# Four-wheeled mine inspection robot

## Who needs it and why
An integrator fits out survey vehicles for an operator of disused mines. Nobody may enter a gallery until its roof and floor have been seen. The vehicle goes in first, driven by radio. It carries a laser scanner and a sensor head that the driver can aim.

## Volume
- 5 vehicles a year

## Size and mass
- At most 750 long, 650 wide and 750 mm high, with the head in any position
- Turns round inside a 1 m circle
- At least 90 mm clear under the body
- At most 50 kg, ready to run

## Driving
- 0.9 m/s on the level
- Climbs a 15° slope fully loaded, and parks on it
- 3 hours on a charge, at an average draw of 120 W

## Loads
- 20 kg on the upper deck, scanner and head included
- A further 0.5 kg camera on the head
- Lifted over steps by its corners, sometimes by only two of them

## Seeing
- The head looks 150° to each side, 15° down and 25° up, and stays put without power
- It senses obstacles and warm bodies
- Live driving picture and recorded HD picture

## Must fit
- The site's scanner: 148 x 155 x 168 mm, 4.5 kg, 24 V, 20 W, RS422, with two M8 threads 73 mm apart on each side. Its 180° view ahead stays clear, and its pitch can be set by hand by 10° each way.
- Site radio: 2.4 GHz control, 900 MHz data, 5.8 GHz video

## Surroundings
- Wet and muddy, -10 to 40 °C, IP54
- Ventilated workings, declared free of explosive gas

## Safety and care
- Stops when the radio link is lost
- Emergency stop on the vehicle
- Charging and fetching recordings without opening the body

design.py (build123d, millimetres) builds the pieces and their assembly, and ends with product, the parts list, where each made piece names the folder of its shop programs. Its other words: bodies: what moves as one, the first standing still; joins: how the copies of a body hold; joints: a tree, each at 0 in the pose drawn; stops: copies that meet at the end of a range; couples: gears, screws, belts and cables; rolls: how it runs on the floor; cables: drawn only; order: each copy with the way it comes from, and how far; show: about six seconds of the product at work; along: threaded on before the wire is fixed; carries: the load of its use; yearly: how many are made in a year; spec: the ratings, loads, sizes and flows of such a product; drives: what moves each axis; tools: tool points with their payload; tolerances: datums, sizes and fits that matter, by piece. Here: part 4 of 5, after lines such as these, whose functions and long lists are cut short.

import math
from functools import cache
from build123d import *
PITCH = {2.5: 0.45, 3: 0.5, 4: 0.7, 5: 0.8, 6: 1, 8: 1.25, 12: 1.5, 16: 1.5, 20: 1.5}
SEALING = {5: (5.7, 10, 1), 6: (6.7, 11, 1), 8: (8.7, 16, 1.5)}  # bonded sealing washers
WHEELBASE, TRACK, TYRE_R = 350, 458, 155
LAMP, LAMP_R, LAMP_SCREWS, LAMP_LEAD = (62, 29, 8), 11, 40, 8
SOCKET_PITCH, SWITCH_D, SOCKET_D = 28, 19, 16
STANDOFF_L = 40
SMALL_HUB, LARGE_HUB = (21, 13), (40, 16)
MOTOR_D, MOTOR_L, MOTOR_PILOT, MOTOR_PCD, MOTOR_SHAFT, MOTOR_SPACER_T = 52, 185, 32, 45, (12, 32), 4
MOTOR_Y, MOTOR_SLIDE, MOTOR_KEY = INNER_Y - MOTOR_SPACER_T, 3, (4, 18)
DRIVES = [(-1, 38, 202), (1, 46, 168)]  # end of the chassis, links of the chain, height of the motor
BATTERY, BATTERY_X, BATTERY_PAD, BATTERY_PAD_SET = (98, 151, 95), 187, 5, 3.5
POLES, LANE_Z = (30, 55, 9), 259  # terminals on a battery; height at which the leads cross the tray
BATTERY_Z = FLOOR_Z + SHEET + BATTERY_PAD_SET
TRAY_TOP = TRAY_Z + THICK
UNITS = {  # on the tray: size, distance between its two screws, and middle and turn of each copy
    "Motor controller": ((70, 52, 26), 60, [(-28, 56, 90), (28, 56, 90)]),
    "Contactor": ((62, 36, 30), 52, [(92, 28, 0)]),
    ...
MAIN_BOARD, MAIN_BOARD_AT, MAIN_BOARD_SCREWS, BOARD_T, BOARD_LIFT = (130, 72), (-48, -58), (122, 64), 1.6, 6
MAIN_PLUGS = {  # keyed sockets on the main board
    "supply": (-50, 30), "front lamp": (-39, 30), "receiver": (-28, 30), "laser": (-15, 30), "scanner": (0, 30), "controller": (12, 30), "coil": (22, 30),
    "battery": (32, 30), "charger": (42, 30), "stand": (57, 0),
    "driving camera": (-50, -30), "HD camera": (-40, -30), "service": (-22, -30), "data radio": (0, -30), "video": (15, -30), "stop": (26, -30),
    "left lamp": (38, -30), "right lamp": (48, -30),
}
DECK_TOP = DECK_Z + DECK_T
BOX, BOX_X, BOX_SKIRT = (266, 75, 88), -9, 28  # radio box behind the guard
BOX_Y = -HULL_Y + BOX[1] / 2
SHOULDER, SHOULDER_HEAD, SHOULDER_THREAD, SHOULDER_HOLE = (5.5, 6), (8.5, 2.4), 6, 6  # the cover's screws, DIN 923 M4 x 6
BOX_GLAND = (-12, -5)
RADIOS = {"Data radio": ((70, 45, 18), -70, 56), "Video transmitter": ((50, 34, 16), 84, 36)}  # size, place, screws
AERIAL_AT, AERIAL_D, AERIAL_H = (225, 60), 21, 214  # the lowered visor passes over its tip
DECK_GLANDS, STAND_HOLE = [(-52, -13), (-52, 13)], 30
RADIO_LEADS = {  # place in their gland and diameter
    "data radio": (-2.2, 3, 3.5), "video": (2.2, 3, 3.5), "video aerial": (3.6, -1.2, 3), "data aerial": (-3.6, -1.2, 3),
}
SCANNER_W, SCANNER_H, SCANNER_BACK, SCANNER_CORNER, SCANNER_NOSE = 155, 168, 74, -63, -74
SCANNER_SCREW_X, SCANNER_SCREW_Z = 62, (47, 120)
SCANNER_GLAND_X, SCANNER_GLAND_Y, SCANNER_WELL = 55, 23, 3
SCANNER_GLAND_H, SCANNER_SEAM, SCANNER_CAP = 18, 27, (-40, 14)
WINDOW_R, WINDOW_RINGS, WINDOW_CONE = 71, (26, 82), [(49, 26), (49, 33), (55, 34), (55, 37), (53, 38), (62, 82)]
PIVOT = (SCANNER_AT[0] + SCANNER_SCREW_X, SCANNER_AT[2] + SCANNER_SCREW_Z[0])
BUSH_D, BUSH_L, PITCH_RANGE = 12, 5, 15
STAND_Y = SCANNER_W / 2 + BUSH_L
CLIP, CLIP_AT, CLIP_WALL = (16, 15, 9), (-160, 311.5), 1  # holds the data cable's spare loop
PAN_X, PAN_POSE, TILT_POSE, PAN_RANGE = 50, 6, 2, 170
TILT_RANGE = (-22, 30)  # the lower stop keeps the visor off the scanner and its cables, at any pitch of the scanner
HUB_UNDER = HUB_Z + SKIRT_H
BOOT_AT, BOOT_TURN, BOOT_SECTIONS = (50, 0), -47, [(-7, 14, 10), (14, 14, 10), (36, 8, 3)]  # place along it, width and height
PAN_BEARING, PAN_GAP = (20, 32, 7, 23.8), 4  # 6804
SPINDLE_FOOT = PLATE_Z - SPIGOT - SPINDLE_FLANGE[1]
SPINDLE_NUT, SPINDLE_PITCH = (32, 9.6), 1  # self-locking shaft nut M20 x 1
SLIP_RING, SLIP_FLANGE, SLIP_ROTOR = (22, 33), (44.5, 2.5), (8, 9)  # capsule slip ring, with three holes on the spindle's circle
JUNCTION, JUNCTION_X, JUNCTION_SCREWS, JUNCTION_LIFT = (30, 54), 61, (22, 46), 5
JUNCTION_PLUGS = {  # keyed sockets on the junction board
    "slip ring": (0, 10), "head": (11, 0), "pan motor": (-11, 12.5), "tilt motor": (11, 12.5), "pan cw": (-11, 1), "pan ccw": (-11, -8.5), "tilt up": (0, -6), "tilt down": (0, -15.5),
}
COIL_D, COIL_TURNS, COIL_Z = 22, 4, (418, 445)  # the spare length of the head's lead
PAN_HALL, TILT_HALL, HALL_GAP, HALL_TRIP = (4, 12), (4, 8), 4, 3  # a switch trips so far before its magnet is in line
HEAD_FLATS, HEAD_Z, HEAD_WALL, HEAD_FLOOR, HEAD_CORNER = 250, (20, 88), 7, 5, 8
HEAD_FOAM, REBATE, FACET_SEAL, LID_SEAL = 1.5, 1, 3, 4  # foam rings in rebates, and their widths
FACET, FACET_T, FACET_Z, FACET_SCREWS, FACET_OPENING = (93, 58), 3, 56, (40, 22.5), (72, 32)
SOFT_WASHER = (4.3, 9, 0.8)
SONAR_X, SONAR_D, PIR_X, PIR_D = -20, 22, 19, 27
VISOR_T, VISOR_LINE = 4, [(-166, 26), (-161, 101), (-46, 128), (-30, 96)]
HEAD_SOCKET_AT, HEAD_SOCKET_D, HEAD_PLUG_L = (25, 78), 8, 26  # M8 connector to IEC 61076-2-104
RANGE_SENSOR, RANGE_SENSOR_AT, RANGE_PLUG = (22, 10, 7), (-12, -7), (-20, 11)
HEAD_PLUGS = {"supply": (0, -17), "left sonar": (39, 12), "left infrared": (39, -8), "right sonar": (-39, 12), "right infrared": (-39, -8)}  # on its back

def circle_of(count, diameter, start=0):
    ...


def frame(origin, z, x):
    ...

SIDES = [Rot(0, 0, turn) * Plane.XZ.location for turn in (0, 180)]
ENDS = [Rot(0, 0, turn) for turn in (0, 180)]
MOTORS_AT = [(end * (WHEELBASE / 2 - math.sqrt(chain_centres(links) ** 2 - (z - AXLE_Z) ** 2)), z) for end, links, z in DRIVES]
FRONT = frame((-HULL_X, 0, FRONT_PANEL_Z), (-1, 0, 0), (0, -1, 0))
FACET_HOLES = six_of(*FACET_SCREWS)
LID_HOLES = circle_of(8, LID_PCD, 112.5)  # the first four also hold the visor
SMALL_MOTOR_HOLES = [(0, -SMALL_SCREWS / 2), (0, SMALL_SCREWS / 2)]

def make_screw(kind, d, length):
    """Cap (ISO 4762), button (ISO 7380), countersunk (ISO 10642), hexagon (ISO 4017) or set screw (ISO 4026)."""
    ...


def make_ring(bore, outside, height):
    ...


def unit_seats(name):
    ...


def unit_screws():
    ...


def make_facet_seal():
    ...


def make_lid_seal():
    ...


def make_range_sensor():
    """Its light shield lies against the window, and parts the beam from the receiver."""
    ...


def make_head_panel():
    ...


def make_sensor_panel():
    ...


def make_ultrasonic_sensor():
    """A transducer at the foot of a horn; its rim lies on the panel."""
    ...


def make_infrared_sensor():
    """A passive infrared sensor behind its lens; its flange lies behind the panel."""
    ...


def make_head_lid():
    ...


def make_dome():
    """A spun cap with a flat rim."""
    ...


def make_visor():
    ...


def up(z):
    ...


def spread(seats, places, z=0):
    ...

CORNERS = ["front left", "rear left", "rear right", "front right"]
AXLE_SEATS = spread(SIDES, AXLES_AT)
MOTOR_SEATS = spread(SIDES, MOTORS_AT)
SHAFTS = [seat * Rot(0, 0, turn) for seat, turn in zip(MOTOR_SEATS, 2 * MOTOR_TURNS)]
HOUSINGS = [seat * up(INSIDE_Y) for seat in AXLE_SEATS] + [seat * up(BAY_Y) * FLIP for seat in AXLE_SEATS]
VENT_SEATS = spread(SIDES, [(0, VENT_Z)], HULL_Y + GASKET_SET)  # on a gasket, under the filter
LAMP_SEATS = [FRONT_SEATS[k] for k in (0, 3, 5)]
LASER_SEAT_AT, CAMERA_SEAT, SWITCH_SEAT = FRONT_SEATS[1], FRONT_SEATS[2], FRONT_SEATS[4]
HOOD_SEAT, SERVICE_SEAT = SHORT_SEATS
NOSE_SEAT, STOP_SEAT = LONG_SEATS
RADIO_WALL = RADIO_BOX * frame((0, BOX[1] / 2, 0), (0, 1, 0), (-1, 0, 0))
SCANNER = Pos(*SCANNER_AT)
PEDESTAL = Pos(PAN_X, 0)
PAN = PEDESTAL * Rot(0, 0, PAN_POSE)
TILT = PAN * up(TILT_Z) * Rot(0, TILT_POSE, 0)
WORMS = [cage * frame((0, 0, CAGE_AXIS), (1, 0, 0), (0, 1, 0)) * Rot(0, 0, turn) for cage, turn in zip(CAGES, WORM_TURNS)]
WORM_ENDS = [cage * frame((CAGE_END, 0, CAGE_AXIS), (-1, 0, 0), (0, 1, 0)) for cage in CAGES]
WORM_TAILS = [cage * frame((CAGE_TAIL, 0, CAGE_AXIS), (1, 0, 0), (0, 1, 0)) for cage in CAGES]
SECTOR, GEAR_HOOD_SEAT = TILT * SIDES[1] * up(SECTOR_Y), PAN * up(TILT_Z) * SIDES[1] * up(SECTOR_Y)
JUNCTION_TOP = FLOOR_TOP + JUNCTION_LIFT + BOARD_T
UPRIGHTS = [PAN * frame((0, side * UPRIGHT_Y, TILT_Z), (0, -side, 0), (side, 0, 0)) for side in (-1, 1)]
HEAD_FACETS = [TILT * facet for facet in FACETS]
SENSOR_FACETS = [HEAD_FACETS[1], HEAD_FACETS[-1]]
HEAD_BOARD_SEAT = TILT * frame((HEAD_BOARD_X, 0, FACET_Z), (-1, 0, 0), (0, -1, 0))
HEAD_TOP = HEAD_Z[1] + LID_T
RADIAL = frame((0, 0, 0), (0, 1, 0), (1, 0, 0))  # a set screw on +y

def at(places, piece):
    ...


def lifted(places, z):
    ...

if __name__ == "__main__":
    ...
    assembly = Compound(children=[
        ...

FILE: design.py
        *at(lifted(HEAD_FACETS, -(REBATE + HEAD_FOAM) / 2), make_facet_seal()),  # Facet seal
        HEAD_FACETS[0] * make_head_panel(),  # Head window-1
        HEAD_FACETS[0] * Pos(*RANGE_SENSOR_AT) * make_range_sensor(),  # Range sensor-1
        *at(HEAD_FACETS[2:-1], make_head_panel()),  # Head panel
        *at(SENSOR_FACETS, make_sensor_panel()),  # Sensor panel
        *at(spread(SENSOR_FACETS, [(SONAR_X, 0)], FACET_T), make_ultrasonic_sensor()),  # Ultrasonic sensor
        *at(spread(SENSOR_FACETS, [(PIR_X, 0)]), make_infrared_sensor()),  # Passive infrared sensor
        *at(spread(HEAD_FACETS[:1], FACET_HOLES, FACET_T), make_ring(*SOFT_WASHER)),  # Window washer
        *at(spread(HEAD_FACETS[:1], FACET_HOLES, FACET_T + SOFT_WASHER[2]) + spread(HEAD_FACETS[1:], FACET_HOLES, FACET_T), make_screw("cap", 4, 8)),  # Head panel screw
        TILT * up(HEAD_Z[1] - (REBATE + HEAD_FOAM) / 2) * make_lid_seal(),  # Lid seal-1
        TILT * up(HEAD_Z[1]) * make_head_lid(),  # Head lid-1
        TILT * up(HEAD_TOP) * make_dome(),  # Dome-1
        TILT * up(HEAD_TOP) * make_visor(),  # Visor-1
        *at(spread([TILT], LID_HOLES[:4], HEAD_TOP + VISOR_T), make_screw("sunk", 4, 12)),  # Visor screw
        *at(spread([TILT], LID_HOLES[4:], HEAD_TOP), make_ring(*SOFT_WASHER)),  # Lid washer
        *at(spread([TILT], LID_HOLES[4:], HEAD_TOP + SOFT_WASHER[2]), make_screw("cap", 4, 8)),  # Lid screw
    ])


# ---------------------------------------------------------------- the product


def made(name, material, finish):
    return {name: {"folder": name.lower().replace(" ", "_"), "material": material, "finish": finish}}


def bought(name, what, finish=None, material=None, grams=None, threads=None):
    facts = {"bought": what, "finish": finish, "material": material, "grams": grams, "threads": threads}
    return {name: {word: value for word, value in facts.items() if value}}


def thread(d, start, end, male=False, pitch=None):
    return {"male": male, "d": d, "pitch": pitch or PITCH[d], "from": list(start), "to": list(end)}


def tapped(d, places, start, end):
    return [thread(d, (x, y, start), (x, y, end)) for x, y in places]


def neck(d, length, pitch):
    return [thread(d, (0, 0, 0), (0, 0, -length), True, pitch)]


def neck_nut(d, pitch):
    return [thread(d, (0, 0, 0), (0, 0, -3), False, pitch)]


def dowel_holes(places):
    return [{"at": [round(v, 2) for v in place], "size": "H7", "position": 0.02} for place in places]


def copies(name, *numbers):
    """Copies by number; a range gives all of its numbers."""
    return [f"{name}-{k}" for n in numbers for k in (n if isinstance(n, range) else [n])]


def first(name, count):
    return copies(name, range(1, count + 1))


def lot(name, size, k):
    """The k-th set of so many copies."""
    return copies(name, range(size * (k - 1) + 1, size * k + 1))


def spot(place, point=(0, 0, 0)):
    return [round(v, 3) for v in (place * Pos(*point)).position]


def way(place, along=(0, 0, 1)):
    return [round(v, 5) for v in (place * Pos(*along)).position - place.position]


def put(names, place=None, *moves):
    """One step. The moves lead out from where it belongs, in the frame of place; a number is a move along its z."""
    step = {"put": [names] if isinstance(names, str) else names}
    path = [Vector(way(place, move if isinstance(move, tuple) else (0, 0, move))) for move in moves]
    if len(path) == 1:
        return step | {"from": [round(v, 5) for v in path[0].normalized()], "travel": round(path[0].length, 1)}
    return step | {"path": [list(move) for move in path]} if path else step


def group(name, *steps):
    return {"group": name, "steps": list(steps)}


def rings(name, k):
    return [f"{name} outer ring-{k}", f"{name} inner ring-{k}"]


UP, DOWN = (0, 0, 1), (0, 0, -1)
SOFT_ALLOY, ALLOY, STAINLESS = "aluminium 5052-H32", "aluminium 6061-T6", "stainless steel 303"
GREEN, SLATE, BLACK, BEIGE = "#42582a paint", "#46525a paint", "#1b1b1d paint", "#a39c8e paint"
DARK, BLACKENED = "black zinc flake", "blackened steel"
DRIVE_UNIT = "planetary gear motor 52 mm, 24 V 80 W, suppressed, 26:1, 5 N m at 115 rpm, keyed shaft, with a spring-applied brake of 0.5 N m"
SMALL_UNIT = "gear motor 20 mm, 12 V 4 W, suppressed, 100:1, 0.3 N m, with encoder and a shaft with two flats"
SCANNER_UNIT = "laser scanner 180 degrees, 24 V 20 W, RS422, with its mirror motor and encoder"
RADIO_GLAND = "cable gland M20 x 1.5 with a slit sealing insert for four cables"
SLIP_RING_UNIT = "capsule slip ring 22 mm with flange, 18 ways of 2 A"
SEALING_5, SEALING_6, SEALING_8 = [f"bonded sealing washer {bore} x {outside} x {t} with an NBR lip" for bore, outside, t in SEALING.values()]
WHEEL_NUMBERS = range(1, 5)

PIECES = {
    **made("Hull", SOFT_ALLOY, GREEN), **made("Floor", SOFT_ALLOY, GREEN), **made("Side wall", SOFT_ALLOY, GREEN),
    **made("Inner wall", SOFT_ALLOY, GREEN), **made("Cross strap", SOFT_ALLOY, GREEN),
    **made("Lifting eye", ALLOY, BLACK), **made("Bumper", ALLOY, "#3c3e40 paint"),
    **made("Panel gasket", "rubber EPDM", "black rubber"), **made("Nose gasket", "rubber EPDM", "black rubber"),
    **made("Lamp gasket", "rubber EPDM", "black rubber"), **made("Laser gasket", "rubber EPDM", "black rubber"),
    **made("Cover gasket", "rubber EPDM", "black rubber"), **made("Vent filter", "PTFE", "black plastic"),
    **made("Nose panel", SOFT_ALLOY, "#333335 paint"), **made("Stop panel", SOFT_ALLOY, "#e8b400 paint"), **made("Vent panel", SOFT_ALLOY, BLACK), **made("Lamp plate", SOFT_ALLOY, BLACK),
    **made("Laser plate", SOFT_ALLOY, BLACK), **made("Laser block", ALLOY, "#2a2b2d paint"), **made("Camera holder", "PA12", "black plastic"),
    **made("Camera window", "PC", "clear"), **made("Camera frame", ALLOY, BLACK), **made("Receiver hood", "PA12", "#333335 plastic"),
    **made("Switch panel", SOFT_ALLOY, BLACK), **made("Service panel", SOFT_ALLOY, BLACK), **made("Chain cover", SOFT_ALLOY, BLACK),
    **made("Motor spacer", SOFT_ALLOY, "aluminium"), **made("Bearing housing", ALLOY, "aluminium"), **made("Axle", "structural steel S355", "zinc steel"),
    **made("Wheel flange", "structural steel S355", "zinc steel"), **made("Axle spacer", STAINLESS, "stainless steel"), **made("End washer", STAINLESS, "stainless steel"),
    **made("Hub cap", "acetal (POM)", "#202022 plastic"), **made("Chain guard", SOFT_ALLOY, "aluminium"),
    **made("Battery pad", "foam", "black foam"), **made("Battery clamp", SOFT_ALLOY, "aluminium"), **made("Tray", SOFT_ALLOY, "aluminium"),
    **made("Main board", "FR4", "green"), **made("Head board", "FR4", "red"), **made("Junction board", "FR4", "green"),
    **made("Deck gasket", "foam", "black foam"), **made("Deck", SOFT_ALLOY, SLATE), **made("Deck knob", ALLOY, "#2a2b2d paint"),
    **made("Radio box", SOFT_ALLOY, SLATE), **made("Box end", SOFT_ALLOY, SLATE), **made("Radio box cover", SOFT_ALLOY, SLATE), **made("Box seal", "foam", "black foam"), **made("Guard", SOFT_ALLOY, SLATE),
    **made("Scanner stand", SOFT_ALLOY, SLATE), **made("Scanner bracket", "mild steel S235", BLACK), **made("Pivot bush", STAINLESS, "stainless steel"),
    **made("Pedestal post", ALLOY, "aluminium"), **made("Pedestal sleeve", ALLOY, BLACK), **made("Pedestal plate", ALLOY, "aluminium"), **made("Sleeve seal", "foam", "black foam"),
    **made("Pan spindle", STAINLESS, "stainless steel"), **made("Pan worm wheel", "phosphor bronze", "bronze"),
    **made("Inner spacer", STAINLESS, "stainless steel"), **made("Outer spacer", STAINLESS, "stainless steel"), **made("Wheel spacer", STAINLESS, "stainless steel"),
    **made("Pan hub", ALLOY, BEIGE), **made("Bearing retainer", SOFT_ALLOY, "aluminium"), **made("Pan floor", SOFT_ALLOY, "aluminium"),
    **made("Upright", ALLOY, "aluminium"), **made("Worm frame", ALLOY, "aluminium"), **made("Worm", STAINLESS, "stainless steel"), **made("Bearing keeper", SOFT_ALLOY, "aluminium"),
    **made("Pan tilt housing", "PA12", BEIGE), **made("Saddle", ALLOY, BEIGE), **made("Tilt worm sector", "phosphor bronze", "bronze"),
    **made("Tilt pin", STAINLESS, "stainless steel"), **made("Motor plate", SOFT_ALLOY, "aluminium"), **made("Liner driver", SOFT_ALLOY, "aluminium"),
    **made("Sector spacer", STAINLESS, "stainless steel"), **made("Gear hood", "PA12", BEIGE), **made("Hood gasket", "rubber EPDM", "black rubber"), **made("Case seal", "foam", "black foam"),
    **made("Head frame", "PA12", "#44484d paint"), **made("Head window", "acrylic", "clear"), **made("Head panel", "ASA", "#2c2c30 plastic"),
    **made("Sensor panel", "ASA", "#2c2c30 plastic"), **made("Head lid", SOFT_ALLOY, "#44484d paint"), **made("Facet seal", "foam", "black foam"), **made("Lid seal", "foam", "black foam"),
    **made("Dome", "aluminium 1050-H14", "#8796a6 paint"), **made("Visor", SOFT_ALLOY, "aluminium"),

    # No liquid thread lock for these: it cracks the acrylic, polycarbonate, ASA and ABS that they hold. They are ordered with a dry nylon patch (DIN 267-28) and tightened to 0.3 N m.
    **bought("Head panel screw", "ISO4762 M4x8", DARK), **bought("Camera frame screw", "ISO7380 M4x20", "stainless steel"), **bought("Camera screw", "ISO7380 M3x8"),
    **bought("Visor screw", "ISO10642 M4x12", "stainless steel"), **bought("Lid screw", "ISO4762 M4x8", DARK),
    **bought("Window washer", "NYLON M4", "black plastic"), **bought("Lid washer", "NYLON M4", "black plastic"),

    # Of the other screws, those that aren't named for thread lock get a low-strength one where they go into metal; it also seals the threads in the hull.
    **bought("Deck stud", "STUD M6x20"), **bought("Battery stud", "STUD M5x16"), **bought("Board standoff", "STANDOFF M3x10"), **bought("Chain guard screw, thread lock", "ISO7380 M4x6"),
    **bought("Eye screw, thread lock", "ISO7380 M5x10", "stainless steel"), **bought("Bumper screw, thread lock", "ISO4762 M5x12", DARK), **bought("Lamp screw", "ISO7380 M4x8"),
    **bought("Lamp plate screw", "ISO7380 M4x8", DARK), **bought("Panel screw", "ISO7380 M4x8", "stainless steel"), **bought("Cover screw", "ISO7380 M4x8", DARK),
    **bought("Nose screw", "ISO7380 M4x8", "stainless steel"), **bought("Vent screw", "ISO7380 M4x10", "stainless steel"), **bought("Rim screw", "ISO7380 M6x12"), **bought("Rim nut", "ISO7040 M6"),
    **bought("Laser set screw", "ISO4026 M4x8", "stainless steel"), **bought("Laser block screw", "ISO7380 M4x16", DARK), **bought("Laser rib screw, thread lock", "ISO7380 M4x10"),
    **bought("Motor washer", "ISO7089 M5"), **bought("Motor screw, thread lock", "ISO7380 M5x16"),
    **bought("Sprocket set screw, thread lock", "ISO4026 M5x5"), **bought("Housing screw, thread lock", "ISO4762 M5x12"), **bought("End screw, thread lock", "ISO4762 M8x20"),
    **bought("Wheel bolt, thread lock", "ISO4017 M8x12"), **bought("Cap washer", "ISO7089 M6"), **bought("Cap screw, thread lock", "ISO7380 M6x16", "stainless steel"), **bought("Battery nut", "ISO7040 M5"),
    **bought("Tray screw, thread lock", "ISO7380 M4x8"), **bought("Unit screw, thread lock", "ISO7380 M4x8"), **bought("Board screw", "ISO7380 M3x6"),
    **bought("Box screw", "ISO7380 M5x16", "stainless steel"), **bought("Box nut", "ISO7040 M5"), **bought("Radio screw, thread lock", "ISO7380 M3x8", "stainless steel"),
    **bought("Guard bolt", "ISO4762 M8x20", "stainless steel"), **bought("Guard washer", "ISO7089 M8", DARK), **bought("Guard nut", "DIN1587 M8", DARK),
    **bought("Stand screw", "ISO7380 M6x20", "stainless steel"), **bought("Stand nut", "ISO7040 M6"), **bought("Bracket screw, thread lock", "ISO4762 M8x20", "stainless steel"),
    **bought("Pitch clamp washer", "ISO7089 M6"), **bought("Pitch clamp screw", "ISO4762 M6x12", "stainless steel"),
    **bought("Post screw, thread lock", "ISO4762 M6x16"), **bought("Plate screw", "ISO10642 M6x16", "stainless steel"), **bought("Spindle screw", "ISO10642 M4x12"),
    **bought("Fixed stop pin", "ISO2338 5x12"), **bought("Turning stop pin", "ISO2338 5x10"), **bought("Head dowel", "ISO2338 4x12"), **bought("Pan magnet", "MAGNET 4x3"), **bought("Tilt magnet", "MAGNET 4x3"),
    **bought("Slip ring screw", "ISO7380 M4x8"), **bought("Liner driver screw", "ISO10642 M3x12"), **bought("Retainer screw", "ISO7380 M3x5", "stainless steel"), **bought("Upright screw", "ISO10642 M4x16"),
    **bought("Worm frame screw", "ISO10642 M3x12"), **bought("Small motor screw", "ISO10642 M2.5x6"), **bought("Motor plate screw", "ISO4762 M2.5x8"),
    **bought("Bearing keeper screw", "ISO7380 M3x8"), **bought("Worm washer", "ISO7089 M6"), **bought("Worm end screw, thread lock", "ISO7380 M6x8"),
    **bought("Housing insert", "INSERT M3x5"), **bought("Board insert", "INSERT M3x5"), **bought("Head insert", "INSERT M6x10"), **bought("Frame insert", "INSERT M4x5"),
    **bought("Pan floor screw", "ISO7380 M3x8", "stainless steel"), **bought("Sector screw", "ISO10642 M3x16", "stainless steel"), **bought("Pin set screw, thread lock", "ISO4026 M3x10", "stainless steel"),
    **bought("Sector dowel", "ISO2338 3x16", "stainless steel"), **bought("Gear hood screw", "ISO7380 M3x10", "stainless steel"),
    **bought("Junction standoff", "STANDOFF M3x8"), **bought("Junction screw, thread lock", "ISO7380 M3x6"),
    **bought("Scanner cable gland", "GLAND M12"),
    **{f"{name} bearing {ring} ring": {"bought": f"BEARING {size}"} for name, size in (("Axle", 6004), ("Pan", 6804), ("Tilt", 688), ("Worm", 6800), ("Tail", 688)) for ring in ("inner", "outer")},

    **bought("Bracket washer", "washer 8.4 x 20 x 1.5", "zinc steel", "steel", 3),
    **bought("Box cover screw, thread lock", "shoulder screw DIN 923 M4 x 6", DARK, "steel", 2.5, [thread(4, (0, 0, -SHOULDER[1]), (0, 0, -SHOULDER[1] - SHOULDER_THREAD), True)]),
    **bought("Key", "parallel key DIN 6885 B 6 x 6 x 16", "steel", "steel", 4),
    **bought("Pan key", "parallel key DIN 6885 B 4 x 4 x 12", "steel", "steel", 1.5),
    **bought("Battery washer", "large washer ISO 7093 5.3 x 15 x 1.2", "zinc steel", "steel", 1.5),
    **bought("Spindle nut", "self-locking shaft nut M20 x 1, 32 x 9.6", "zinc steel", "steel", 25, [thread(PAN_BEARING[0], (0, 0, 0), (0, 0, SPINDLE_NUT[1]), False, SPINDLE_PITCH)]),
    **bought("Axle shim", "shim ring DIN 988 20 x 28 x 1", "steel", "steel", 2),
    **bought("Deck spacer", "spacer ring 6.4 x 12 x 4", "stainless steel", "stainless steel", 3),
    **bought("Guard sealing washer", SEALING_8, "zinc steel", "steel", 1.5), **bought("Box washer", SEALING_5, "zinc steel", "steel", 0.4),
    **bought("Stand washer", SEALING_6, "zinc steel", "steel", 0.5), **bought("Post washer", SEALING_6, "zinc steel", "steel", 0.5),
    **bought("Shaft seal", "shaft seal DIN 3760 AS 25 x 35 x 7, with a dust lip", "black rubber", "rubber NBR", 6),
    **bought("Seal sleeve", "seal running ring 20 x 25 x 17, hardened to 55 HRC and plunge-ground", "stainless steel", "stainless steel 420", 23),
    **bought("Felt ring", "felt sealing ring 94 x 101 x 7", "black felt", "felt", 2),
    **bought("Pin felt", "felt sealing ring 10 x 14 x 2", "black felt", "felt", 0.1), **bought("Spacer felt", "felt sealing ring 25 x 29 x 2", "black felt", "felt", 0.1),
    **bought("Guard eyelet", "flanged bush 7 x 9 x 4", "stainless steel", "stainless steel", 1.5),
    **bought("Cable clip", "self-adhesive clip for two cables", "white plastic", "PA6", 1),
    **bought("Knurled screw", "knurled screw M6 x 20 with a hexagon collar, 10 across flats", DARK, "steel", 28, neck(6, 20, 1)),
    **bought("Cap standoff, thread lock", "hexagon standoff M6 x 40, male and female", "zinc steel", "steel", 26, neck(6, 10, 1) + tapped(6, [(0, 0)], STANDOFF_L, STANDOFF_L - 14)),
    **bought("Drain plug", "blanking grommet for a 12 mm hole", "black rubber", "rubber EPDM", 2),
    **bought("Breather", "membrane vent plug M12 x 1.5", "black plastic", "PA6", 4, neck(12, 8, 1.5)),
    **bought("Head socket", "panel socket M8, 3-pole, keyed, IP67", "chrome", "brass", 5, neck(HEAD_SOCKET_D, 10, 1) + [thread(HEAD_SOCKET_D, (0, 0, 2), (0, 0, 8), True, 1)]),
    **bought("Head socket nut", "panel nut M8 x 1", "brass", "brass", 1, neck_nut(HEAD_SOCKET_D, 1)),
    **bought("Head plug", "moulded plug M8, 3-pole, keyed, IP67", "black plastic", "PA6", 5, [thread(HEAD_SOCKET_D, (0, 0, 0), (0, 0, 7), False, 1)]),
    **bought("Slip ring", SLIP_RING_UNIT, "black plastic", "PA6", 35), **bought("Slip ring rotor", SLIP_RING_UNIT, "black plastic", "PA6", 8),
    **bought("Radio cable gland", RADIO_GLAND, "black plastic", "PA6", 8, neck(20, 8, 1.5)), **bought("Radio gland insert", RADIO_GLAND, "black rubber", "rubber EPDM", 1),
    **bought("Spindle liner", "stiff tube 10 x 1", "black plastic", "PA6", 3),
    **bought("Cable boot", "low cable boot for a 9 mm hole", "black rubber", "rubber EPDM", 4),
    **bought("Tyre", "pneumatic tiller tyre 4.00-4 with inner tube and valve", "#3b3b3b rubber", "rubber NR", 1300),
    **bought("Rim half", "half of a pressed split rim 2.50-4", BLACK, "steel", 240),
    **bought("Gearmotor", DRIVE_UNIT, BLACK, "steel", 1300, tapped(5, circle_of(4, MOTOR_PCD, 45), 0, -10)),
    **bought("Gearmotor shaft", DRIVE_UNIT, "steel", "steel", 40),
    **bought("Motor sprocket", "sprocket 05B-1, 12 teeth, bore 12 with keyway", BLACKENED, "steel", 35, [thread(5, (0, SMALL_HUB[0] / 2, 9), (0, MOTOR_SHAFT[0] / 2, 9))]),
    **bought("Axle sprocket", "sprocket 05B-1, 22 teeth, bore 20 with keyway", BLACKENED, "steel", 140),
    **bought("Short chain", f"roller chain 05B-1, 8 mm pitch, {DRIVES[0][1]} links with a master link", BLACKENED, "steel", 60),
    **bought("Long chain", f"roller chain 05B-1, 8 mm pitch, {DRIVES[1][1]} links with a master link", BLACKENED, "steel", 72),
    **bought("Small gearmotor", SMALL_UNIT, "steel", "steel", 48, tapped(2.5, SMALL_MOTOR_HOLES, 0, -4.5)),
    **bought("Small gearmotor shaft", SMALL_UNIT, "steel", "steel", 1.2),
    **bought("Pan Hall switch", "Hall end-of-travel sensor M{} x {}, 5 V, with its lead at the end".format(*PAN_HALL), "brass", "brass", 1, [thread(PAN_HALL[0], (0, 0, 0), (0, 0, PAN_HALL[1]), True)]),
    **bought("Tilt Hall switch", "Hall end-of-travel sensor with a plain barrel {} x {}, 5 V, with its lead at the side".format(*TILT_HALL), "brass", "brass", 1),
    **bought("Battery", "lithium iron phosphate battery 12.8 V 15 Ah with its protection board and thermistor", "#26282b plastic", "ABS", 1850),
    **bought("Motor controller", "motor controller 2 x 15 A, 24 V, with a current limit for each channel, an enable input, an overvoltage clamp and two brake outputs", "aluminium", "aluminium", 90),
    **bought("Contactor", "contactor 80 A with an auxiliary contact, coil 12 V 2 W", "black plastic", "PA6", 110),
    **bought("Main fuse", "fuse holder with a 40 A fuse", "black plastic", "PA6", 35),
    **bought("Fuse block", "fuse block for 5 blade fuses on two bars, with a minus bar", "black plastic", "PA6", 80),
    **bought("Converter", "DC converter 24 V to 12 V, 60 W", "aluminium", "aluminium", 110),
    **bought("Scanner regulator", "DC converter 18 to 36 V in, 24 V 30 W out", "aluminium", "aluminium", 50),
    **bought("Main switch", "key switch 19 mm, 10 A at 30 V", "red plastic", "PA6", 30, neck(SWITCH_D, 12, 1)),
    **bought("Main switch nut", "panel nut M19 x 1", "brass", "brass", 3, neck_nut(SWITCH_D, 1)),
    **bought("Charging socket", "charging socket 4-pole 10 A, keyed, with cap", "black plastic", "PA6", 15, neck(SOCKET_D, 12, 1)),
    **bought("Service socket", "RS422 and programming socket 8-pole, keyed, with cap", "black plastic", "PA6", 15, neck(SOCKET_D, 12, 1)),
    **bought("USB socket", "USB panel socket 16 mm, IP67, with cap and lead", "black plastic", "PA6", 15, neck(SOCKET_D, 12, 1)),
    **bought("Socket nut", "panel nut M16 x 1", "brass", "brass", 2, neck_nut(SOCKET_D, 1)),
    **bought("Emergency stop button", "latching emergency stop button 22 mm, one opening contact", "#f0321e plastic", "PA6", 45, neck(22, 12, 1)),
    **bought("Stop button nut", "panel nut M22 x 1", "black plastic", "PA6", 2, neck_nut(22, 1)),
    **bought("Front lamp", "white LED cluster lamp 12 V 4 W", "white plastic", "aluminium", 35, tapped(4, [(-LAMP_SCREWS / 2, 0), (LAMP_SCREWS / 2, 0)], 0, 6.5)),
    **bought("Rear lamp", "red LED cluster lamp 12 V 2 W", "red plastic", "aluminium", 35, tapped(4, [(-LAMP_SCREWS / 2, 0), (LAMP_SCREWS / 2, 0)], 0, 6.5)),
    **bought("Line laser", "line laser module 12 mm, 12 V, 1 mW", "brass", "brass", 15),
    **bought("Driving camera", "driving camera 12 V 1 W", "black plastic", "ABS", 14, tapped(3, [(0, 6)], 0, 7)),
    **bought("HD camera", "HD camera with recorder 12 V 2 W and a USB port", "black plastic", "ABS", 18, tapped(3, [(0, 6)], 0, 7)),
    **bought("Control receiver", "radio control receiver 2.4 GHz, 5 V, with an aerial of its own and a socket for a second", "black plastic", "ABS", 12),
    **bought("Data radio", "data radio 900 MHz 12 V 2 W with an aerial socket", "aluminium", "aluminium", 70, tapped(3, [(x * RADIOS["Data radio"][2] / 2, 0) for x in (-1, 1)], 0, -8)),
    **bought("Video transmitter", "video transmitter 5.8 GHz 12 V 3 W with an aerial socket", "aluminium", "aluminium", 40, tapped(3, [(x * RADIOS["Video transmitter"][2] / 2, 0) for x in (-1, 1)], 0, -8)),
    **bought("Data aerial", "rod aerial for 900 MHz, 2.4 GHz and 5.8 GHz with three leads, on a spring foot, M16 x 1.5", "#3d454e plastic", "PA6", 140, neck(16, 10, 1.5)),
    **bought("Ultrasonic sensor", "ultrasonic range sensor 5 V", "#151517 plastic", "ABS", 10),
    **bought("Passive infrared sensor", "passive infrared sensor 5 V with its lens", "white plastic", "ABS", 8),
    **bought("Range sensor", "infrared time-of-flight range sensor 5 V 30 mA, to 3 m, with a pulse output and a light shield", "black plastic", "ABS", 2),
    **bought("Scanner housing", SCANNER_UNIT, "#0a8fdc paint", "aluminium", 3850,
             [thread(8, (SCANNER_SCREW_X, side * SCANNER_W / 2, z), (SCANNER_SCREW_X, side * (SCANNER_W / 2 - 14), z)) for side in (-1, 1) for z in SCANNER_SCREW_Z]),
    **bought("Scanner window", SCANNER_UNIT, "#0c0c0e plastic", "PC", 450),
    **bought("Scanner display", SCANNER_UNIT, "#9b9b98 plastic", "PC", 20),
    **bought("Scanner plugs", SCANNER_UNIT, "chrome", "brass", 120),
    **bought("Scanner mirror", SCANNER_UNIT, "chrome", "aluminium", 60),
}

HERE = Location()
PAN_PARTS = [
    *first("Pan bearing outer ring", 2), "Outer spacer-1", "Pan hub-1", "Bearing retainer-1", *first("Retainer screw", 3), "Turning stop pin-1", "Pan floor-1",
    *first("Pan Hall switch", 2), *first("Tilt Hall switch", 2), *first("Upright", 2), *first("Upright screw", 4), *first("Tilt bearing outer ring", 2), *first("Worm frame", 2), *first("Worm frame screw", 4),
    *first("Small gearmotor", 2), *first("Small motor screw", 4), *first("Worm bearing outer ring", 2), *first("Bearing keeper", 2), *first("Bearing keeper screw", 4),
    *first("Motor plate", 2), *first("Motor plate screw", 4), *first("Tail bearing outer ring", 2), "Slip ring rotor-1", "Spindle liner-1", "Liner driver-1", *first("Liner driver screw", 2),
    *first("Junction standoff", 4), "Junction board-1", *first("Junction screw, thread lock", 4), "Case seal-1",
    "Pan tilt housing-1", *first("Housing insert", 5), *first("Pan floor screw", 3), "Cable boot-1", "Hood gasket-1", "Gear hood-1", *first("Gear hood screw", 2), "Spacer felt-1", *first("Pin felt", 3),
]
HEAD_PARTS = [
    "Saddle-1", "Tilt worm sector-1", "Sector spacer-1", *first("Sector dowel", 2), *first("Sector screw", 2), *first("Tilt pin", 2), *first("Pin set screw, thread lock", 2), *first("Tilt bearing inner ring", 2), "Tilt magnet-1",
    *first("Head dowel", 2), "Knurled screw-1", "Head frame-1", "Head insert-1", "Head socket-1", "Head socket nut-1", "Head plug-1", *first("Board insert", 4), *first("Frame insert", 56), "Head board-1", *lot("Board screw", 4, 2),
    "Head window-1", "Range sensor-1", *first("Head panel", 5), *first("Sensor panel", 2), *first("Ultrasonic sensor", 2), *first("Passive infrared sensor", 2), *first("Head panel screw", 48),
    *first("Facet seal", 8), "Lid seal-1", "Head lid-1", "Dome-1", "Visor-1", *first("Visor screw", 4), *first("Lid screw", 4), *first("Window washer", 6), *first("Lid washer", 4),
]
SCANNER_PARTS = ["Scanner housing-1", "Scanner window-1", "Scanner display-1", "Scanner plugs-1"]
CHAINS = ["Short chain-1", "Long chain-1", "Short chain-2", "Long chain-2"]
WHEELS = [f"{corner} wheel" for corner in CORNERS]
MOTORS = [f"{corner} motor" for corner in CORNERS]
WORM_BODIES = ["pan worm", "tilt worm"]


def wheel_parts(k):
    single = ["Axle", "Seal sleeve", "Wheel flange", "Axle sprocket", "Key", "Axle shim", "End washer", "End screw, thread lock", "Tyre", "Cap standoff, thread lock", "Hub cap", "Cap washer", "Cap screw, thread lock"]
    paired = ["Axle spacer", "Rim half", "Axle bearing inner ring"]
    return [f"{name}-{k}" for name in single] + [copy for name in paired for copy in copies(name, k, k + 4)] + [copy for name in ("Wheel bolt, thread lock", "Rim screw", "Rim nut") for copy in lot(name, 4, k)]


BODIES = {
    "chassis": ["Hull-1"],
    **{wheel: wheel_parts(k) for k, wheel in enumerate(WHEELS, 1)},
    **{motor: [f"Gearmotor shaft-{k}", f"Motor sprocket-{k}", f"Sprocket set screw, thread lock-{k}"] for k, motor in enumerate(MOTORS, 1)},
    "scanner": [*SCANNER_PARTS, *first("Pivot bush", 4), *first("Scanner bracket", 2), *first("Bracket washer", 4), *first("Bracket screw, thread lock", 4),
                *first("Pitch clamp washer", 2), *first("Pitch clamp screw", 2)],
    "mirror": ["Scanner mirror-1"],
    "pan": PAN_PARTS,
    **{worm: [f"{name}-{k}" for name in ("Small gearmotor shaft", "Worm", "Tail bearing inner ring", "Worm bearing inner ring", "Worm washer", "Worm end screw, thread lock")] for k, worm in enumerate(WORM_BODIES, 1)},
    "head": HEAD_PARTS,
}


def joined(how, piece, *others):
    return [[other, piece, how] for other in others]


JOINS = [
    *joined("weld", "Floor-1", "Hull-1", *first("Side wall", 2), *first("Inner wall", 2)),
    *joined("weld", "Hull-1", *first("Side wall", 2)),
    *[join for strap in first("Cross strap", 2) for join in joined("weld", strap, *first("Side wall", 2), *first("Inner wall", 2))],
    *[[f"Wheel flange-{k}", f"Axle-{k}", "weld"] for k in WHEEL_NUMBERS],
    *joined("press", "Hull-1", *first("Deck stud", 4)), *joined("press", "Floor-1", *first("Battery stud", 4)),  # self-clinching, set on sealant
    *joined("press", "Tray-1", *first("Board standoff", 4)), *joined("press", "Pan floor-1", *first("Junction standoff", 4)), *joined("weld", "Radio box-1", *first("Box end", 2)),
    *[[f"Axle bearing outer ring-{k}", f"Bearing housing-{k}", "press"] for k in range(1, 9)],
    *[[f"Shaft seal-{k}", f"Bearing housing-{k}", "press"] for k in WHEEL_NUMBERS],
    *[join for k in WHEEL_NUMBERS for join in joined("press", f"Tyre-{k}", *copies("Rim half", k, k + 4))],  # the air in its tube holds the beads on the rim
    *joined("press", "Pan hub-1", "Turning stop pin-1", *first("Pan bearing outer ring", 2)), ["Fixed stop pin-1", "Pedestal plate-1", "press"],
    *[[f"{size} bearing outer ring-{k}", f"{seat}-{k}", "press"] for size, seat in (("Tilt", "Upright"), ("Worm", "Worm frame"), ("Tail", "Worm frame")) for k in (1, 2)],
    *joined("press", "Saddle-1", *first("Head dowel", 2)), *joined("press", "Tilt worm sector-1", *first("Sector dowel", 2)),
    ["Slip ring rotor-1", "Spindle liner-1", "press"], ["Spindle liner-1", "Liner driver-1", "glue"],
    *joined("press", "Pan tilt housing-1", *first("Housing insert", 5)),  # knurled inserts are melted in, here and in the head
    *joined("press", "Head frame-1", "Head insert-1", *first("Board insert", 4), *first("Frame insert", 56)),
    *joined("glue", "Pedestal plate-1", "Pedestal sleeve-1", "Felt ring-1", *first("Pan magnet", 2)), ["Tilt magnet-1", "Saddle-1", "glue"], ["Box seal-1", "Radio box cover-1", "glue"],
    *joined("glue", "Floor-1", *first("Battery pad", 2)), ["Drain plug-1", "Floor-1", "snap"], ["Sleeve seal-1", "Deck-1", "glue"], *joined("glue", "Upright-1", *first("Tilt Hall switch", 2)),
    *joined("glue", "Pan tilt housing-1", "Case seal-1", *first("Pin felt", 2)), *joined("glue", "Gear hood-1", "Pin felt-3", "Spacer felt-1"),
    ["Range sensor-1", "Head window-1", "glue"], ["Guard eyelet-1", "Guard-1", "glue"], ["Cable clip-1", "Scanner stand-1", "glue"],
    ["Control receiver-1", "Receiver hood-1", "glue"], ["Cable boot-1", "Pan tilt housing-1", "glue"], ["Dome-1", "Head lid-1", "glue"],
    *[join for k in (1, 2) for join in joined("glue", f"Sensor panel-{k}", f"Ultrasonic sensor-{k}", f"Passive infrared sensor-{k}")],
]


def hinge(name, on, moves, place, along=(0, 0, 1), **more):
    return {"name": name, "type": "hinge", "on": on, "moves": moves, "at": spot(place), "axis": way(place, along), **more}


def forward(seat, y):
    """On a side's seat, with the axis that rolls the robot nose first."""
    return frame((seat * up(y)).position, (0, -1, 0), (1, 0, 0))


JOINTS = [
    *[hinge(wheel, "chassis", wheel, forward(seat, TRACK / 2)) for wheel, seat in zip(WHEELS, AXLE_SEATS)],
    *[hinge(motor, "chassis", motor, forward(seat, MOTOR_Y)) for motor, seat in zip(MOTORS, MOTOR_SEATS)],
    hinge("pan", "chassis", "pan", PEDESTAL * up(HUB_UNDER), range=[-PAN_RANGE - PAN_POSE, PAN_RANGE - PAN_POSE]),
    hinge("tilt", "pan", "head", TILT, (0, 1, 0), range=[end - TILT_POSE for end in TILT_RANGE]),
    *[hinge(worm, "pan", worm, place) for worm, place in zip(WORM_BODIES, WORMS)],
    hinge("scanner pitch", "chassis", "scanner", Pos(PIVOT[0], 0, PIVOT[1]), (0, 1, 0), range=[-PITCH_RANGE, PITCH_RANGE], holds_by=["Scanner bracket-1", "Scanner stand-1"]),
    hinge("scanner mirror", "scanner", "mirror", SCANNER * up(WINDOW_RINGS[0])),
]


def panel_steps(name, seat, gasket, screws, *steps):
    """A gasket, what is built on the panel, and its screws."""
    panel = [group(name, *steps), put(f"@{name}", seat, 70)] if steps else [put(name, seat, 40)]
    return [put(gasket, seat, 30), *panel, put(screws, seat, 60)]


def lamp_steps(k, lamp, gasket):
    seat = LAMP_SEATS[k - 1]
    return panel_steps(f"lamp {k}", seat, gasket, lot("Lamp plate screw", 6, k), put(f"Lamp plate-{k}"), put(f"Lamp gasket-{k}", seat, 20), put(lamp, seat, 20), put(lot("Lamp screw", 2, k), seat, -20))


def axle_steps(k):
    seat, outer, inner = AXLE_SEATS[k - 1], HOUSINGS[k - 1], HOUSINGS[k + 3]
    along_bay, hatchward = (-DRIVES[(k - 1) % 2][0] * 45, 0, 0), (0, 180, 0)
    from_inside = [-30, hatchward]
    return [
        group(f"outer bearing {k}", put(f"Bearing housing-{k}"), put(f"Shaft seal-{k}", outer, -30), put(rings("Axle bearing", k), outer, -30)),
        put(f"@outer bearing {k}", seat, 40), put(lot("Housing screw, thread lock", 4, k), seat, 40),
        put(f"Axle spacer-{k}", seat, along_bay, -20, hatchward), put(f"Axle sprocket-{k}", seat, along_bay, -6, hatchward),
        group(f"axle {k}", put(f"Axle-{k}"), put(f"Wheel flange-{k}", seat, 30), put(f"Seal sleeve-{k}", seat, -80)), put(f"@axle {k}", seat, 90),
        put(f"Key-{k}", seat, -50, hatchward), put(f"Axle shim-{k}", seat, -40, hatchward), put(f"Axle spacer-{k + 4}", seat, *from_inside),
        group(f"inner bearing {k}", put(f"Bearing housing-{k + 4}"), put(rings("Axle bearing", k + 4), inner, -30)),
        put(f"@inner bearing {k}", seat, -14, hatchward), put(lot("Housing screw, thread lock", 4, k + 4), seat, -25, hatchward),
        put(f"End washer-{k}", seat, *from_inside), put(f"End screw, thread lock-{k}", seat, *from_inside),
    ]


def motor_steps(k):
    seat = MOTOR_SEATS[k - 1]
    past_strap = [(-MOTORS_AT[1][0], 0, 0)] * (k % 2 == 0)
    return [
        group(f"motor {k}", put([f"Gearmotor-{k}", f"Gearmotor shaft-{k}"]), put(f"Motor spacer-{k}", seat, 40)),
        put(f"@motor {k}", seat, -31, *past_strap, (0, 160, 0)), put(lot("Motor washer", 4, k), seat, 60), put(lot("Motor screw, thread lock", 4, k), seat, 60),
        put(f"Motor sprocket-{k}", seat, 50), put(f"Sprocket set screw, thread lock-{k}", SHAFTS[k - 1] * RADIAL, 130),
        {"put": [CHAINS[k - 1]], "in_place": "opened"},
        put(f"Cover gasket-{k}", seat, 30), put(f"Chain cover-{k}", seat, 30), put(lot("Cover screw", 6, k), seat, 30),
    ]


def wheel_steps(k):
    seat = AXLE_SEATS[k - 1]
    return [
        group(f"wheel {k}", put(f"Tyre-{k}"), put(f"Rim half-{k + 4}", seat, -70), put(f"Rim half-{k}", seat, 70), put(lot("Rim screw", 4, k), seat, -70), put(lot("Rim nut", 4, k), seat, 70)),
        put(f"@wheel {k}", seat, 90), put(lot("Wheel bolt, thread lock", 4, k), seat, 80), put(f"Cap standoff, thread lock-{k}", seat, 70), put(f"Hub cap-{k}", seat, 40),
        put(f"Cap washer-{k}", seat, 30), put(f"Cap screw, thread lock-{k}", seat, 30),
    ]


def worm_unit(k):
    """The teeth are packed with a worm gear grease."""
    end, tail = WORM_ENDS[k - 1], WORM_TAILS[k - 1]
    return group(
        f"worm unit {k}", put(f"Worm frame-{k}"), put(rings("Tail bearing", k), tail, 20), put(f"Worm-{k}", end, 60), put(rings("Worm bearing", k), end, 20),
        put(f"Bearing keeper-{k}", end, 20), put(lot("Bearing keeper screw", 2, k), end, 20), put(f"Worm washer-{k}", end, 20), put(f"Worm end screw, thread lock-{k}", end, 20),
        group(f"small motor {k}", put([f"Small gearmotor-{k}", f"Small gearmotor shaft-{k}"]), put(f"Motor plate-{k}", tail, -20), put(lot("Small motor screw", 2, k), tail, -20)),
        put(f"@small motor {k}", tail, 20), put(lot("Motor plate screw", 2, k), tail, 60),
    )

HEAD_STEPS = [
    put("Head frame-1"), put("Head insert-1", TILT, 70), put("Head socket-1", TILT, -20), put("Head socket nut-1", TILT, 70), put(first("Board insert", 4), HEAD_BOARD_SEAT, 50),
    *[put(lot("Frame insert", 6, k), seat, 20) for k, seat in enumerate(HEAD_FACETS, 1)], put(copies("Frame insert", range(49, 57)), TILT, 20),
    put("Head board-1", TILT, 70), put(lot("Board screw", 4, 2), HEAD_BOARD_SEAT, 50),
    *[put(f"Facet seal-{k}", seat, 20) for k, seat in enumerate(HEAD_FACETS, 1)],
    group("window", put("Head window-1"), put("Range sensor-1", HEAD_FACETS[0], -20)), put("@window", HEAD_FACETS[0], 20),
    *[put(f"Head panel-{k}", seat, 20) for k, seat in enumerate(HEAD_FACETS[2:-1], 1)],
    *[step for k, seat in enumerate(SENSOR_FACETS, 1) for step in (
        group(f"sensor panel {k}", put(f"Sensor panel-{k}"), put(f"Ultrasonic sensor-{k}", seat, 30), put(f"Passive infrared sensor-{k}", seat, -30)), put(f"@sensor panel {k}", seat, 30))],
    put(first("Window washer", 6), HEAD_FACETS[0], 20), *[put(lot("Head panel screw", 6, k), seat, 25) for k, seat in enumerate(HEAD_FACETS, 1)],
    put("Lid seal-1", TILT, 20), put("Head lid-1", TILT, 20), put("Dome-1", TILT, 20), put("Visor-1", TILT, 50), put(first("Lid washer", 4), TILT, 50), put(first("Visor screw", 4) + first("Lid screw", 4), TILT, 60),
]
PAN_STEPS = [
    put("Pan hub-1"), put(rings("Pan bearing", 2), PAN, -30), put(["Outer spacer-1", "Inner spacer-1"], PAN, -30), put(rings("Pan bearing", 1), PAN, -30),
    put("Bearing retainer-1", PAN, -20), put(first("Retainer screw", 3), PAN, -20), put(["Turning stop pin-1", *first("Pan Hall switch", 2)], PAN, -20),
    group("pan floor", put("Pan floor-1"), put(first("Junction standoff", 4), PAN, -20), put("Junction board-1", PAN, 20), put(first("Junction screw, thread lock", 4), PAN, 30)),
    put("@pan floor", PAN, 30), put("Wheel spacer-1", PAN, 30), put("Pan worm wheel-1", PAN, 30),
    worm_unit(1), put("@worm unit 1", PAN, (0, -50, 0)), put(lot("Worm frame screw", 2, 1), PAN, -25),
    group("left upright", put("Upright-1"), put(rings("Tilt bearing", 1), UPRIGHTS[0], 20), put(first("Tilt Hall switch", 2), UPRIGHTS[0], -20)),
    group("right upright", put("Upright-2"), put(rings("Tilt bearing", 2), UPRIGHTS[1], 20)),
    put("@left upright", PAN, 50), put("@right upright", PAN, 110), put(first("Upright screw", 4), PAN, -30),
]
SADDLE_STEPS = [
    group("hooded sector", put("Gear hood-1"), put("Spacer felt-1", SECTOR, 20), put("Pin felt-3", SECTOR, -20), put("Tilt worm sector-1", PAN, -50), put("Sector spacer-1", SECTOR, 20)),
    put("Saddle-1"), put("@hooded sector", TILT, -60), put(first("Sector dowel", 2), SECTOR, 25), put(first("Sector screw", 2), SECTOR, 25),
    put("Tilt magnet-1", SECTOR, -10), put(first("Head dowel", 2), TILT, 20),
]
STAND_STEPS = [
    put("Pedestal plate-1"), put(["Fixed stop pin-1", *first("Pan magnet", 2), "Felt ring-1"], HERE, 20), put("Pan spindle-1", HERE, -70), put(first("Spindle screw", 3), HERE, -70),
    group("slip ring", put(["Slip ring-1", "Slip ring rotor-1"]), put("Spindle liner-1", HERE, 20)), put("@slip ring", HERE, -80), put(first("Slip ring screw", 3), HERE, -40),
    put("Pedestal sleeve-1", HERE, -50), put(first("Pedestal post", 4), HERE, -100), put(first("Plate screw", 4), HERE, 70),
    group("pan link", *PAN_STEPS), put("@pan link", HERE, 60), put("Pan key-1", HERE, 40), put("Spindle nut-1", HERE, 80),
    put("Liner driver-1", PAN, 70), put(first("Liner driver screw", 2), UPRIGHTS[0], -20),
    worm_unit(2), put("@worm unit 2", PAN, 20, (0, -20, 0), 60), put(lot("Worm frame screw", 2, 2), UPRIGHTS[1], -20),
    group("housing", put("Pan tilt housing-1"), put(first("Housing insert", 3), PAN, -20), put([*copies("Housing insert", 4, 5), "Cable boot-1"], PAN, 50),
          put("Pin felt-1", UPRIGHTS[0], 20), put("Pin felt-2", UPRIGHTS[1], 20), put("Case seal-1", PAN, -20)),
    put("@housing", PAN, 120),  # the head's lead is plugged in while the housing stands clear above the uprights
    put(first("Pan floor screw", 3), PAN, -120), put("Hood gasket-1", PAN, 50),
    group("saddle", *SADDLE_STEPS), put("@saddle", PAN, 60), put(first("Gear hood screw", 2), PAN, 60),
    put("Tilt pin-2", TILT, (0, -32, 0), (-110, 0, 0)), put("Tilt pin-1", TILT, (0, 21, 0), (-110, 0, 0)), put(first("Pin set screw, thread lock", 2), TILT, (-100, 0, 0)),
    group("head", *HEAD_STEPS), put("@head", TILT, 30), put("Knurled screw-1", TILT, -20.5, (-150, 0, 0)), put("Head plug-1", TILT, -30),
]
SCANNER_STEPS = [
    put("Scanner stand-1", HERE, 20), put("Cable clip-1", SIDES[0], 20), put(first("Stand screw", 4), HERE, 110), put(first("Stand washer", 4), HERE, -20), put(first("Stand nut", 4), HERE, -20), put(SCANNER_PARTS + ["Scanner mirror-1"], HERE, 100),
    *[step for k, side in enumerate(SIDES, 1) for step in (
        put(copies("Pivot bush", k, k + 2), side, 100), put(f"Scanner bracket-{k}", side, 100), put(copies("Bracket washer", k, k + 2), side, 100), put(copies("Bracket screw, thread lock", k, k + 2), side, 110),
        put(f"Pitch clamp washer-{k}", side, -20, (0, 150, 0)), put(f"Pitch clamp screw-{k}", side, -20, (0, 150, 0)))],
]
RADIO_STEPS = [
    group("radio box", put("Radio box-1"), put("Box end-1", HERE, (20, 0, 0)), put("Box end-2", HERE, (-20, 0, 0))),
    put("@radio box", HERE, 20), put(first("Box screw", 4), HERE, 110), put(first("Box washer", 4), HERE, -20), put(first("Box nut", 4), HERE, -20), put(["Radio cable gland-1", "Radio gland insert-1"], HERE, 110),
    put(first("Guard sealing washer", 2), SIDES[0], -20, (0, 90, 0)), put(first("Guard bolt", 2), SIDES[0], -24, (0, 90, 0)),
    put("Guard-1", SIDES[0], 30), put([*first("Guard washer", 2), "Guard eyelet-1"], SIDES[0], 20), put(first("Guard nut", 2), SIDES[0], 20),
    put(["Data radio-1", "Video transmitter-1"], HERE, 110), put(first("Radio screw, thread lock", 4), RADIO_WALL, 30, (0, 120, 0)),
    group("radio box cover", put("Radio box cover-1"), put("Box seal-1", HERE, -100)),
    put("@radio box cover", HERE, 150), put(first("Box cover screw, thread lock", 2), HERE, (-130, 0, 0)), put(lot("Box cover screw, thread lock", 2, 2), HERE, (150, 0, 0)),
]
ORDER = [
    put("Floor-1"), put(first("Inner wall", 2), HERE, 20), put(first("Cross strap", 2), HERE, 20), put("Hull-1", HERE, 130),
    *[put(f"Side wall-{k}", side, 20) for k, side in enumerate(SIDES, 1)], put([*first("Battery stud", 4), "Drain plug-1"], HERE, -20),
    *[put(lot("Deck stud", 2, k), side, (0, -24, 0), -40, (0, 80, 0)) for k, side in enumerate(SIDES, 1)],
    *[step for k in WHEEL_NUMBERS for step in axle_steps(k)],
    *[step for k in (2, 4, 1, 3) for step in motor_steps(k)],
    *[put(f"Chain guard-{k}", end, 5, (0, -60, 0), 60) for k, end in enumerate(ENDS, 1)], put(first("Chain guard screw, thread lock", 4), HERE, 60),
    *[step for k, side in enumerate(SIDES, 1) for step in (
        put([f"Breather-{k}", *lot("Lifting eye", 2, k)], side, 80), put(lot("Eye screw, thread lock", 4, k), side, 80),
        put(f"Panel gasket-{8 + k}", side, 30), *panel_steps(f"Vent panel-{k}", VENT_SEATS[k - 1], f"Vent filter-{k}", lot("Vent screw", 6, k)),
        put(f"Bumper-{k}", ENDS[k - 1] * FRONT, 30), put(lot("Bumper screw, thread lock", 4, k), ENDS[k - 1] * FRONT, 40))],
    *panel_steps("Nose panel-1", NOSE_SEAT, "Nose gasket-1", lot("Nose screw", 4, 1)),
    *panel_steps("stop panel", STOP_SEAT, "Nose gasket-2", lot("Nose screw", 4, 2),
                 put("Stop panel-1"), put("Emergency stop button-1", STOP_SEAT, 60), put("Stop button nut-1", STOP_SEAT, -60)),
    *lamp_steps(1, "Front lamp-1", "Panel gasket-1"), *lamp_steps(2, "Rear lamp-1", "Panel gasket-4"), *lamp_steps(3, "Rear lamp-2", "Panel gasket-6"),
    *panel_steps("laser", LASER_SEAT_AT, "Panel gasket-2", copies("Panel screw", range(19, 22)) + first("Laser block screw", 3),
                 put("Laser block-1"), put("Line laser-1", LASER_SEAT_AT, 40), put("Laser set screw-1", LASER_SEAT_AT * RADIAL, 20),
                 put("Laser gasket-1", LASER_SEAT_AT, -30), put("Laser plate-1", LASER_SEAT_AT, -30), put(first("Laser rib screw, thread lock", 2), LASER_SEAT_AT, -30)),
    put("Panel gasket-3", CAMERA_SEAT, 40), group("cameras", put("Camera holder-1"), put(["Driving camera-1", "HD camera-1"], CAMERA_SEAT, 40), put(first("Camera screw", 2), CAMERA_SEAT, -20)),
    put("@cameras", CAMERA_SEAT, 70), put("Panel gasket-11", CAMERA_SEAT, 40), put("Camera window-1", CAMERA_SEAT, 40), put("Camera frame-1", CAMERA_SEAT, 40), put(first("Camera frame screw", 6), CAMERA_SEAT, 40),
    *panel_steps("receiver", HOOD_SEAT, "Panel gasket-7", lot("Panel screw", 6, 1), put("Receiver hood-1"), put("Control receiver-1", HOOD_SEAT, -20)),
    *panel_steps("service panel", SERVICE_SEAT, "Panel gasket-8", lot("Panel screw", 6, 2), put("Service panel-1"), put(["Service socket-1", "USB socket-1"], SERVICE_SEAT, 30),
                 put(copies("Socket nut", 2, 3), SERVICE_SEAT, -30)),
    *panel_steps("switch panel", SWITCH_SEAT, "Panel gasket-5", lot("Panel screw", 6, 3), put("Switch panel-1"), put(["Main switch-1", "Charging socket-1"], SWITCH_SEAT, 40),
                 put(["Main switch nut-1", "Socket nut-1"], SWITCH_SEAT, -40)),
    put(first("Battery pad", 2), HERE, 200), put(first("Battery", 2), HERE, 200), *[put(f"Battery clamp-{k}", end, 35, (8, 0, 0), 165) for k, end in enumerate(ENDS, 1)],
    put(first("Battery washer", 4), HERE, 200), put(first("Battery nut", 4), HERE, 200),
    group("tray", put("Tray-1"), put(first("Board standoff", 4), HERE, -20), put([copy for name in UNITS for copy in first(name, len(unit_seats(name)))], HERE, 20),
          put(first("Unit screw, thread lock", len(unit_screws())), HERE, 50), put("Main board-1", HERE, 40), put(first("Board screw", 4), HERE, 40)),
    put("@tray", HERE, 80), put(first("Tray screw, thread lock", 4), HERE, 80),
    *[step for k in WHEEL_NUMBERS for step in wheel_steps(k)],
    group("deck", put("Deck-1"), put(first("Scanner cable gland", 2), HERE, 20), put("Sleeve seal-1", HERE, 20), *SCANNER_STEPS, *RADIO_STEPS,
          group("stand", *STAND_STEPS), put("@stand", HERE, 220), put(first("Post washer", 4), HERE, -30), put(first("Post screw, thread lock", 4), HERE, -30), put("Data aerial-1", HERE, 350)),
    put("Deck gasket-1", HERE, 60), put(first("Deck spacer", 4), HERE, 30), put("@deck", HERE, 60), put(first("Deck knob", 4), HERE, 30, (0, 0, 320)),
]


def cable(d, finish, *corners):
    """Straight runs between the corners, with bends of a good three diameters where there is room; a corner on a moving body is (body, point)."""
    bodies, points = zip(*[(c[0], Vector(*c[1])) if isinstance(c[0], str) else ("chassis", Vector(*c)) for c in corners])
    runs = [b - a for a, b in zip(points, points[1:])]
    needs = [0, *(3.6 * d * math.tan(math.radians(a.get_angle(b)) / 2) for a, b in zip(runs, runs[1:])), 0]
    shares = [min(1, run.length / max(a + b, 1e-6)) for run, a, b in zip(runs, needs, needs[1:])]
    cuts = [need * min(shares[max(k - 1, 0):k + 1]) for k, need in enumerate(needs)]
    through = []
    for k, run in enumerate(runs):
        along = run.normalized()
        ends = [(bodies[k], points[k] + along * cuts[k]), (bodies[k + 1], points[k + 1] - along * cuts[k + 1])]
        for body, point in ends[:1] if (ends[1][1] - ends[0][1]).length < 0.5 else ends:
            through.append([body, [round(v, 1) for v in point], [round(v, 3) for v in along]])
    return {"d": d, "finish": finish, "through": through}


def on(body, place, *points):
    return [(body, spot(place, point)) for point in points]


def socket(name, z=LANE_Z):
    """From a socket on the main board up to the level where the leads run."""
    x, y = (a + b for a, b in zip(MAIN_BOARD_AT, MAIN_PLUGS[name]))
    return [(x, y, TRAY_TOP + BOARD_LIFT + BOARD_T), (x, y, z)]


def behind(seat, x, y, *depths):
    """From inside the hull to the back of what a panel carries."""
    return [tuple(spot(seat, (x, y, -depth))) for depth in depths]


def motor_lead(k, x):
    mx, my, mz = spot(MOTOR_SEATS[k - 1], (0, 0, MOTOR_Y - MOTOR_L))
    side = math.copysign(1, my)
    return cable(5, BLACK_LEAD, (x, 31, 249), (x, 2, 249), (x, 2, 211), (x, side * 98, 211), (mx, side * 98, mz), (mx, my, mz))


def in_bundle(corners, x, y):
    """The corners of one lead of a bundle that starts along z."""
    points = [Vector(*corner) for corner in corners]
    ways = [(b - a).normalized() for a, b in zip(points, points[1:])]
    offset, lead = Vector(x, y), []
    for point, a, b in zip(points, ways[:1] + ways, ways + ways[-1:]):
        offset -= a * (offset.dot(a + b) / a.dot(a + b))
        lead.append(tuple(point + offset))
    return lead


def from_the_junction(name, d, z, *onward):
    """From a socket on the junction board up to z, and on within the pan link."""
    x, y = JUNCTION_X + JUNCTION_PLUGS[name][0], JUNCTION_PLUGS[name][1]
    return cable(d, BLACK_LEAD, *on("pan", PAN, (x, y, JUNCTION_TOP), (x, y, z)), *onward)


def head_coil():
    """Retractile turns from the head's socket to the boot. They make its lead 280 long inside the housing, which lifts off 180 and more while it is plugged in."""
    (x, y), (low, top), quarters = BOOT_AT, COIL_Z, 4 * COIL_TURNS - 1
    square = [(x + COIL_D, y), (x + COIL_D, y - COIL_D), (x, y - COIL_D), (x, y)]
    return [(*square[k % 4], low + (top - low) * k / quarters) for k in range(1, quarters + 1)]


def aerial_lead(x, y):
    return (AERIAL_AT[0] + x, AERIAL_AT[1] + y, DECK_TOP - 10)


def radio_gland(lead, z):
    x, y, _ = RADIO_LEADS[lead]
    return RADIO_LOOP[0][0] + x, RADIO_LOOP[0][1] + y, z


def to_the_radio_box(lead, z, *onward):
    x, y, d = RADIO_LEADS[lead]
    return cable(d, BLACK_LEAD, *socket(lead, 266), *in_bundle(RADIO_LOOP, x, y)[:0:-1], radio_gland(lead, z), *onward)


def scanner_lead(side, arch, spare, *inside):
    (x, y), gland = DECK_GLANDS[side > 0], (SCANNER_GLAND_X - 2, side * SCANNER_GLAND_Y, SCANNER_H - SCANNER_WELL + SCANNER_GLAND_H - 3)
    outside = [*on("scanner", SCANNER, gland, *[(a, gland[1], z) for a, z in SCANNER_ARCH]), *[(a, gland[1], z) for a, z in arch], *spare]
    return cable(5.5, GREY_LEAD, *outside, (x, y, 328), (x, y, 248), (x - 58, y, 264), *inside)


def sensor_lead(name, facet, x, deep):
    return cable(2, BLACK_LEAD, *on("head", HEAD_BOARD_SEAT, (*HEAD_PLUGS[name], 0), (*HEAD_PLUGS[name], -30)), *on("head", facet, (x, 0, -deep - 16), (x, 0, -deep)))


RED_LEAD, BLACK_LEAD, GREY_LEAD = "red rubber", "black rubber", "#8f97ad rubber"
SCANNER_ARCH = [(56, 191), (86, 188)]
CLIP_Y, CLIP_Z = -STAND_Y - CLIP[2] / 2, (CLIP_AT[1] + 3, CLIP_AT[1] - 3)
SPARE_LOOP = [  # of the scanner's data cable
    (-66, -60, 335), (-105, CLIP_Y, CLIP_Z[0] + 1), (-140, CLIP_Y, CLIP_Z[0]), (-226, CLIP_Y, CLIP_Z[0]), (-226, -122, 312), (-194, -122, 310),
    (-174, CLIP_Y, CLIP_Z[1]), (-100, CLIP_Y, CLIP_Z[1]), (-52, -62, 328),
]
POLE_X, POLE_Y, POLE_Z = BATTERY_X - POLES[0], POLES[1], BATTERY_Z + BATTERY[2] + POLES[2]
# The deck's leads lie in loops over the batteries and end in plugs, so that it lifts 300 before they are unplugged; the hull's own leads pass round the batteries, but for the stop button's, which crosses the rear one near its edge and is unplugged from the main board to lift that battery out.
STAND_LOOP = [(PAN_X, 0, SPINDLE_FOOT - SLIP_RING[1]), (PAN_X, 0, 259), (205, -16, 259), (205, -87, 260), (45, -87, 260)]
RADIO_LOOP = [(BOX_X + BOX_GLAND[0], BOX_Y + BOX_GLAND[1], z) for z in (DECK_TOP, 254)] + [(-60, -118, 260), (-200, -112, 261), (-200, -72, 259), (-110, -76, 266)]
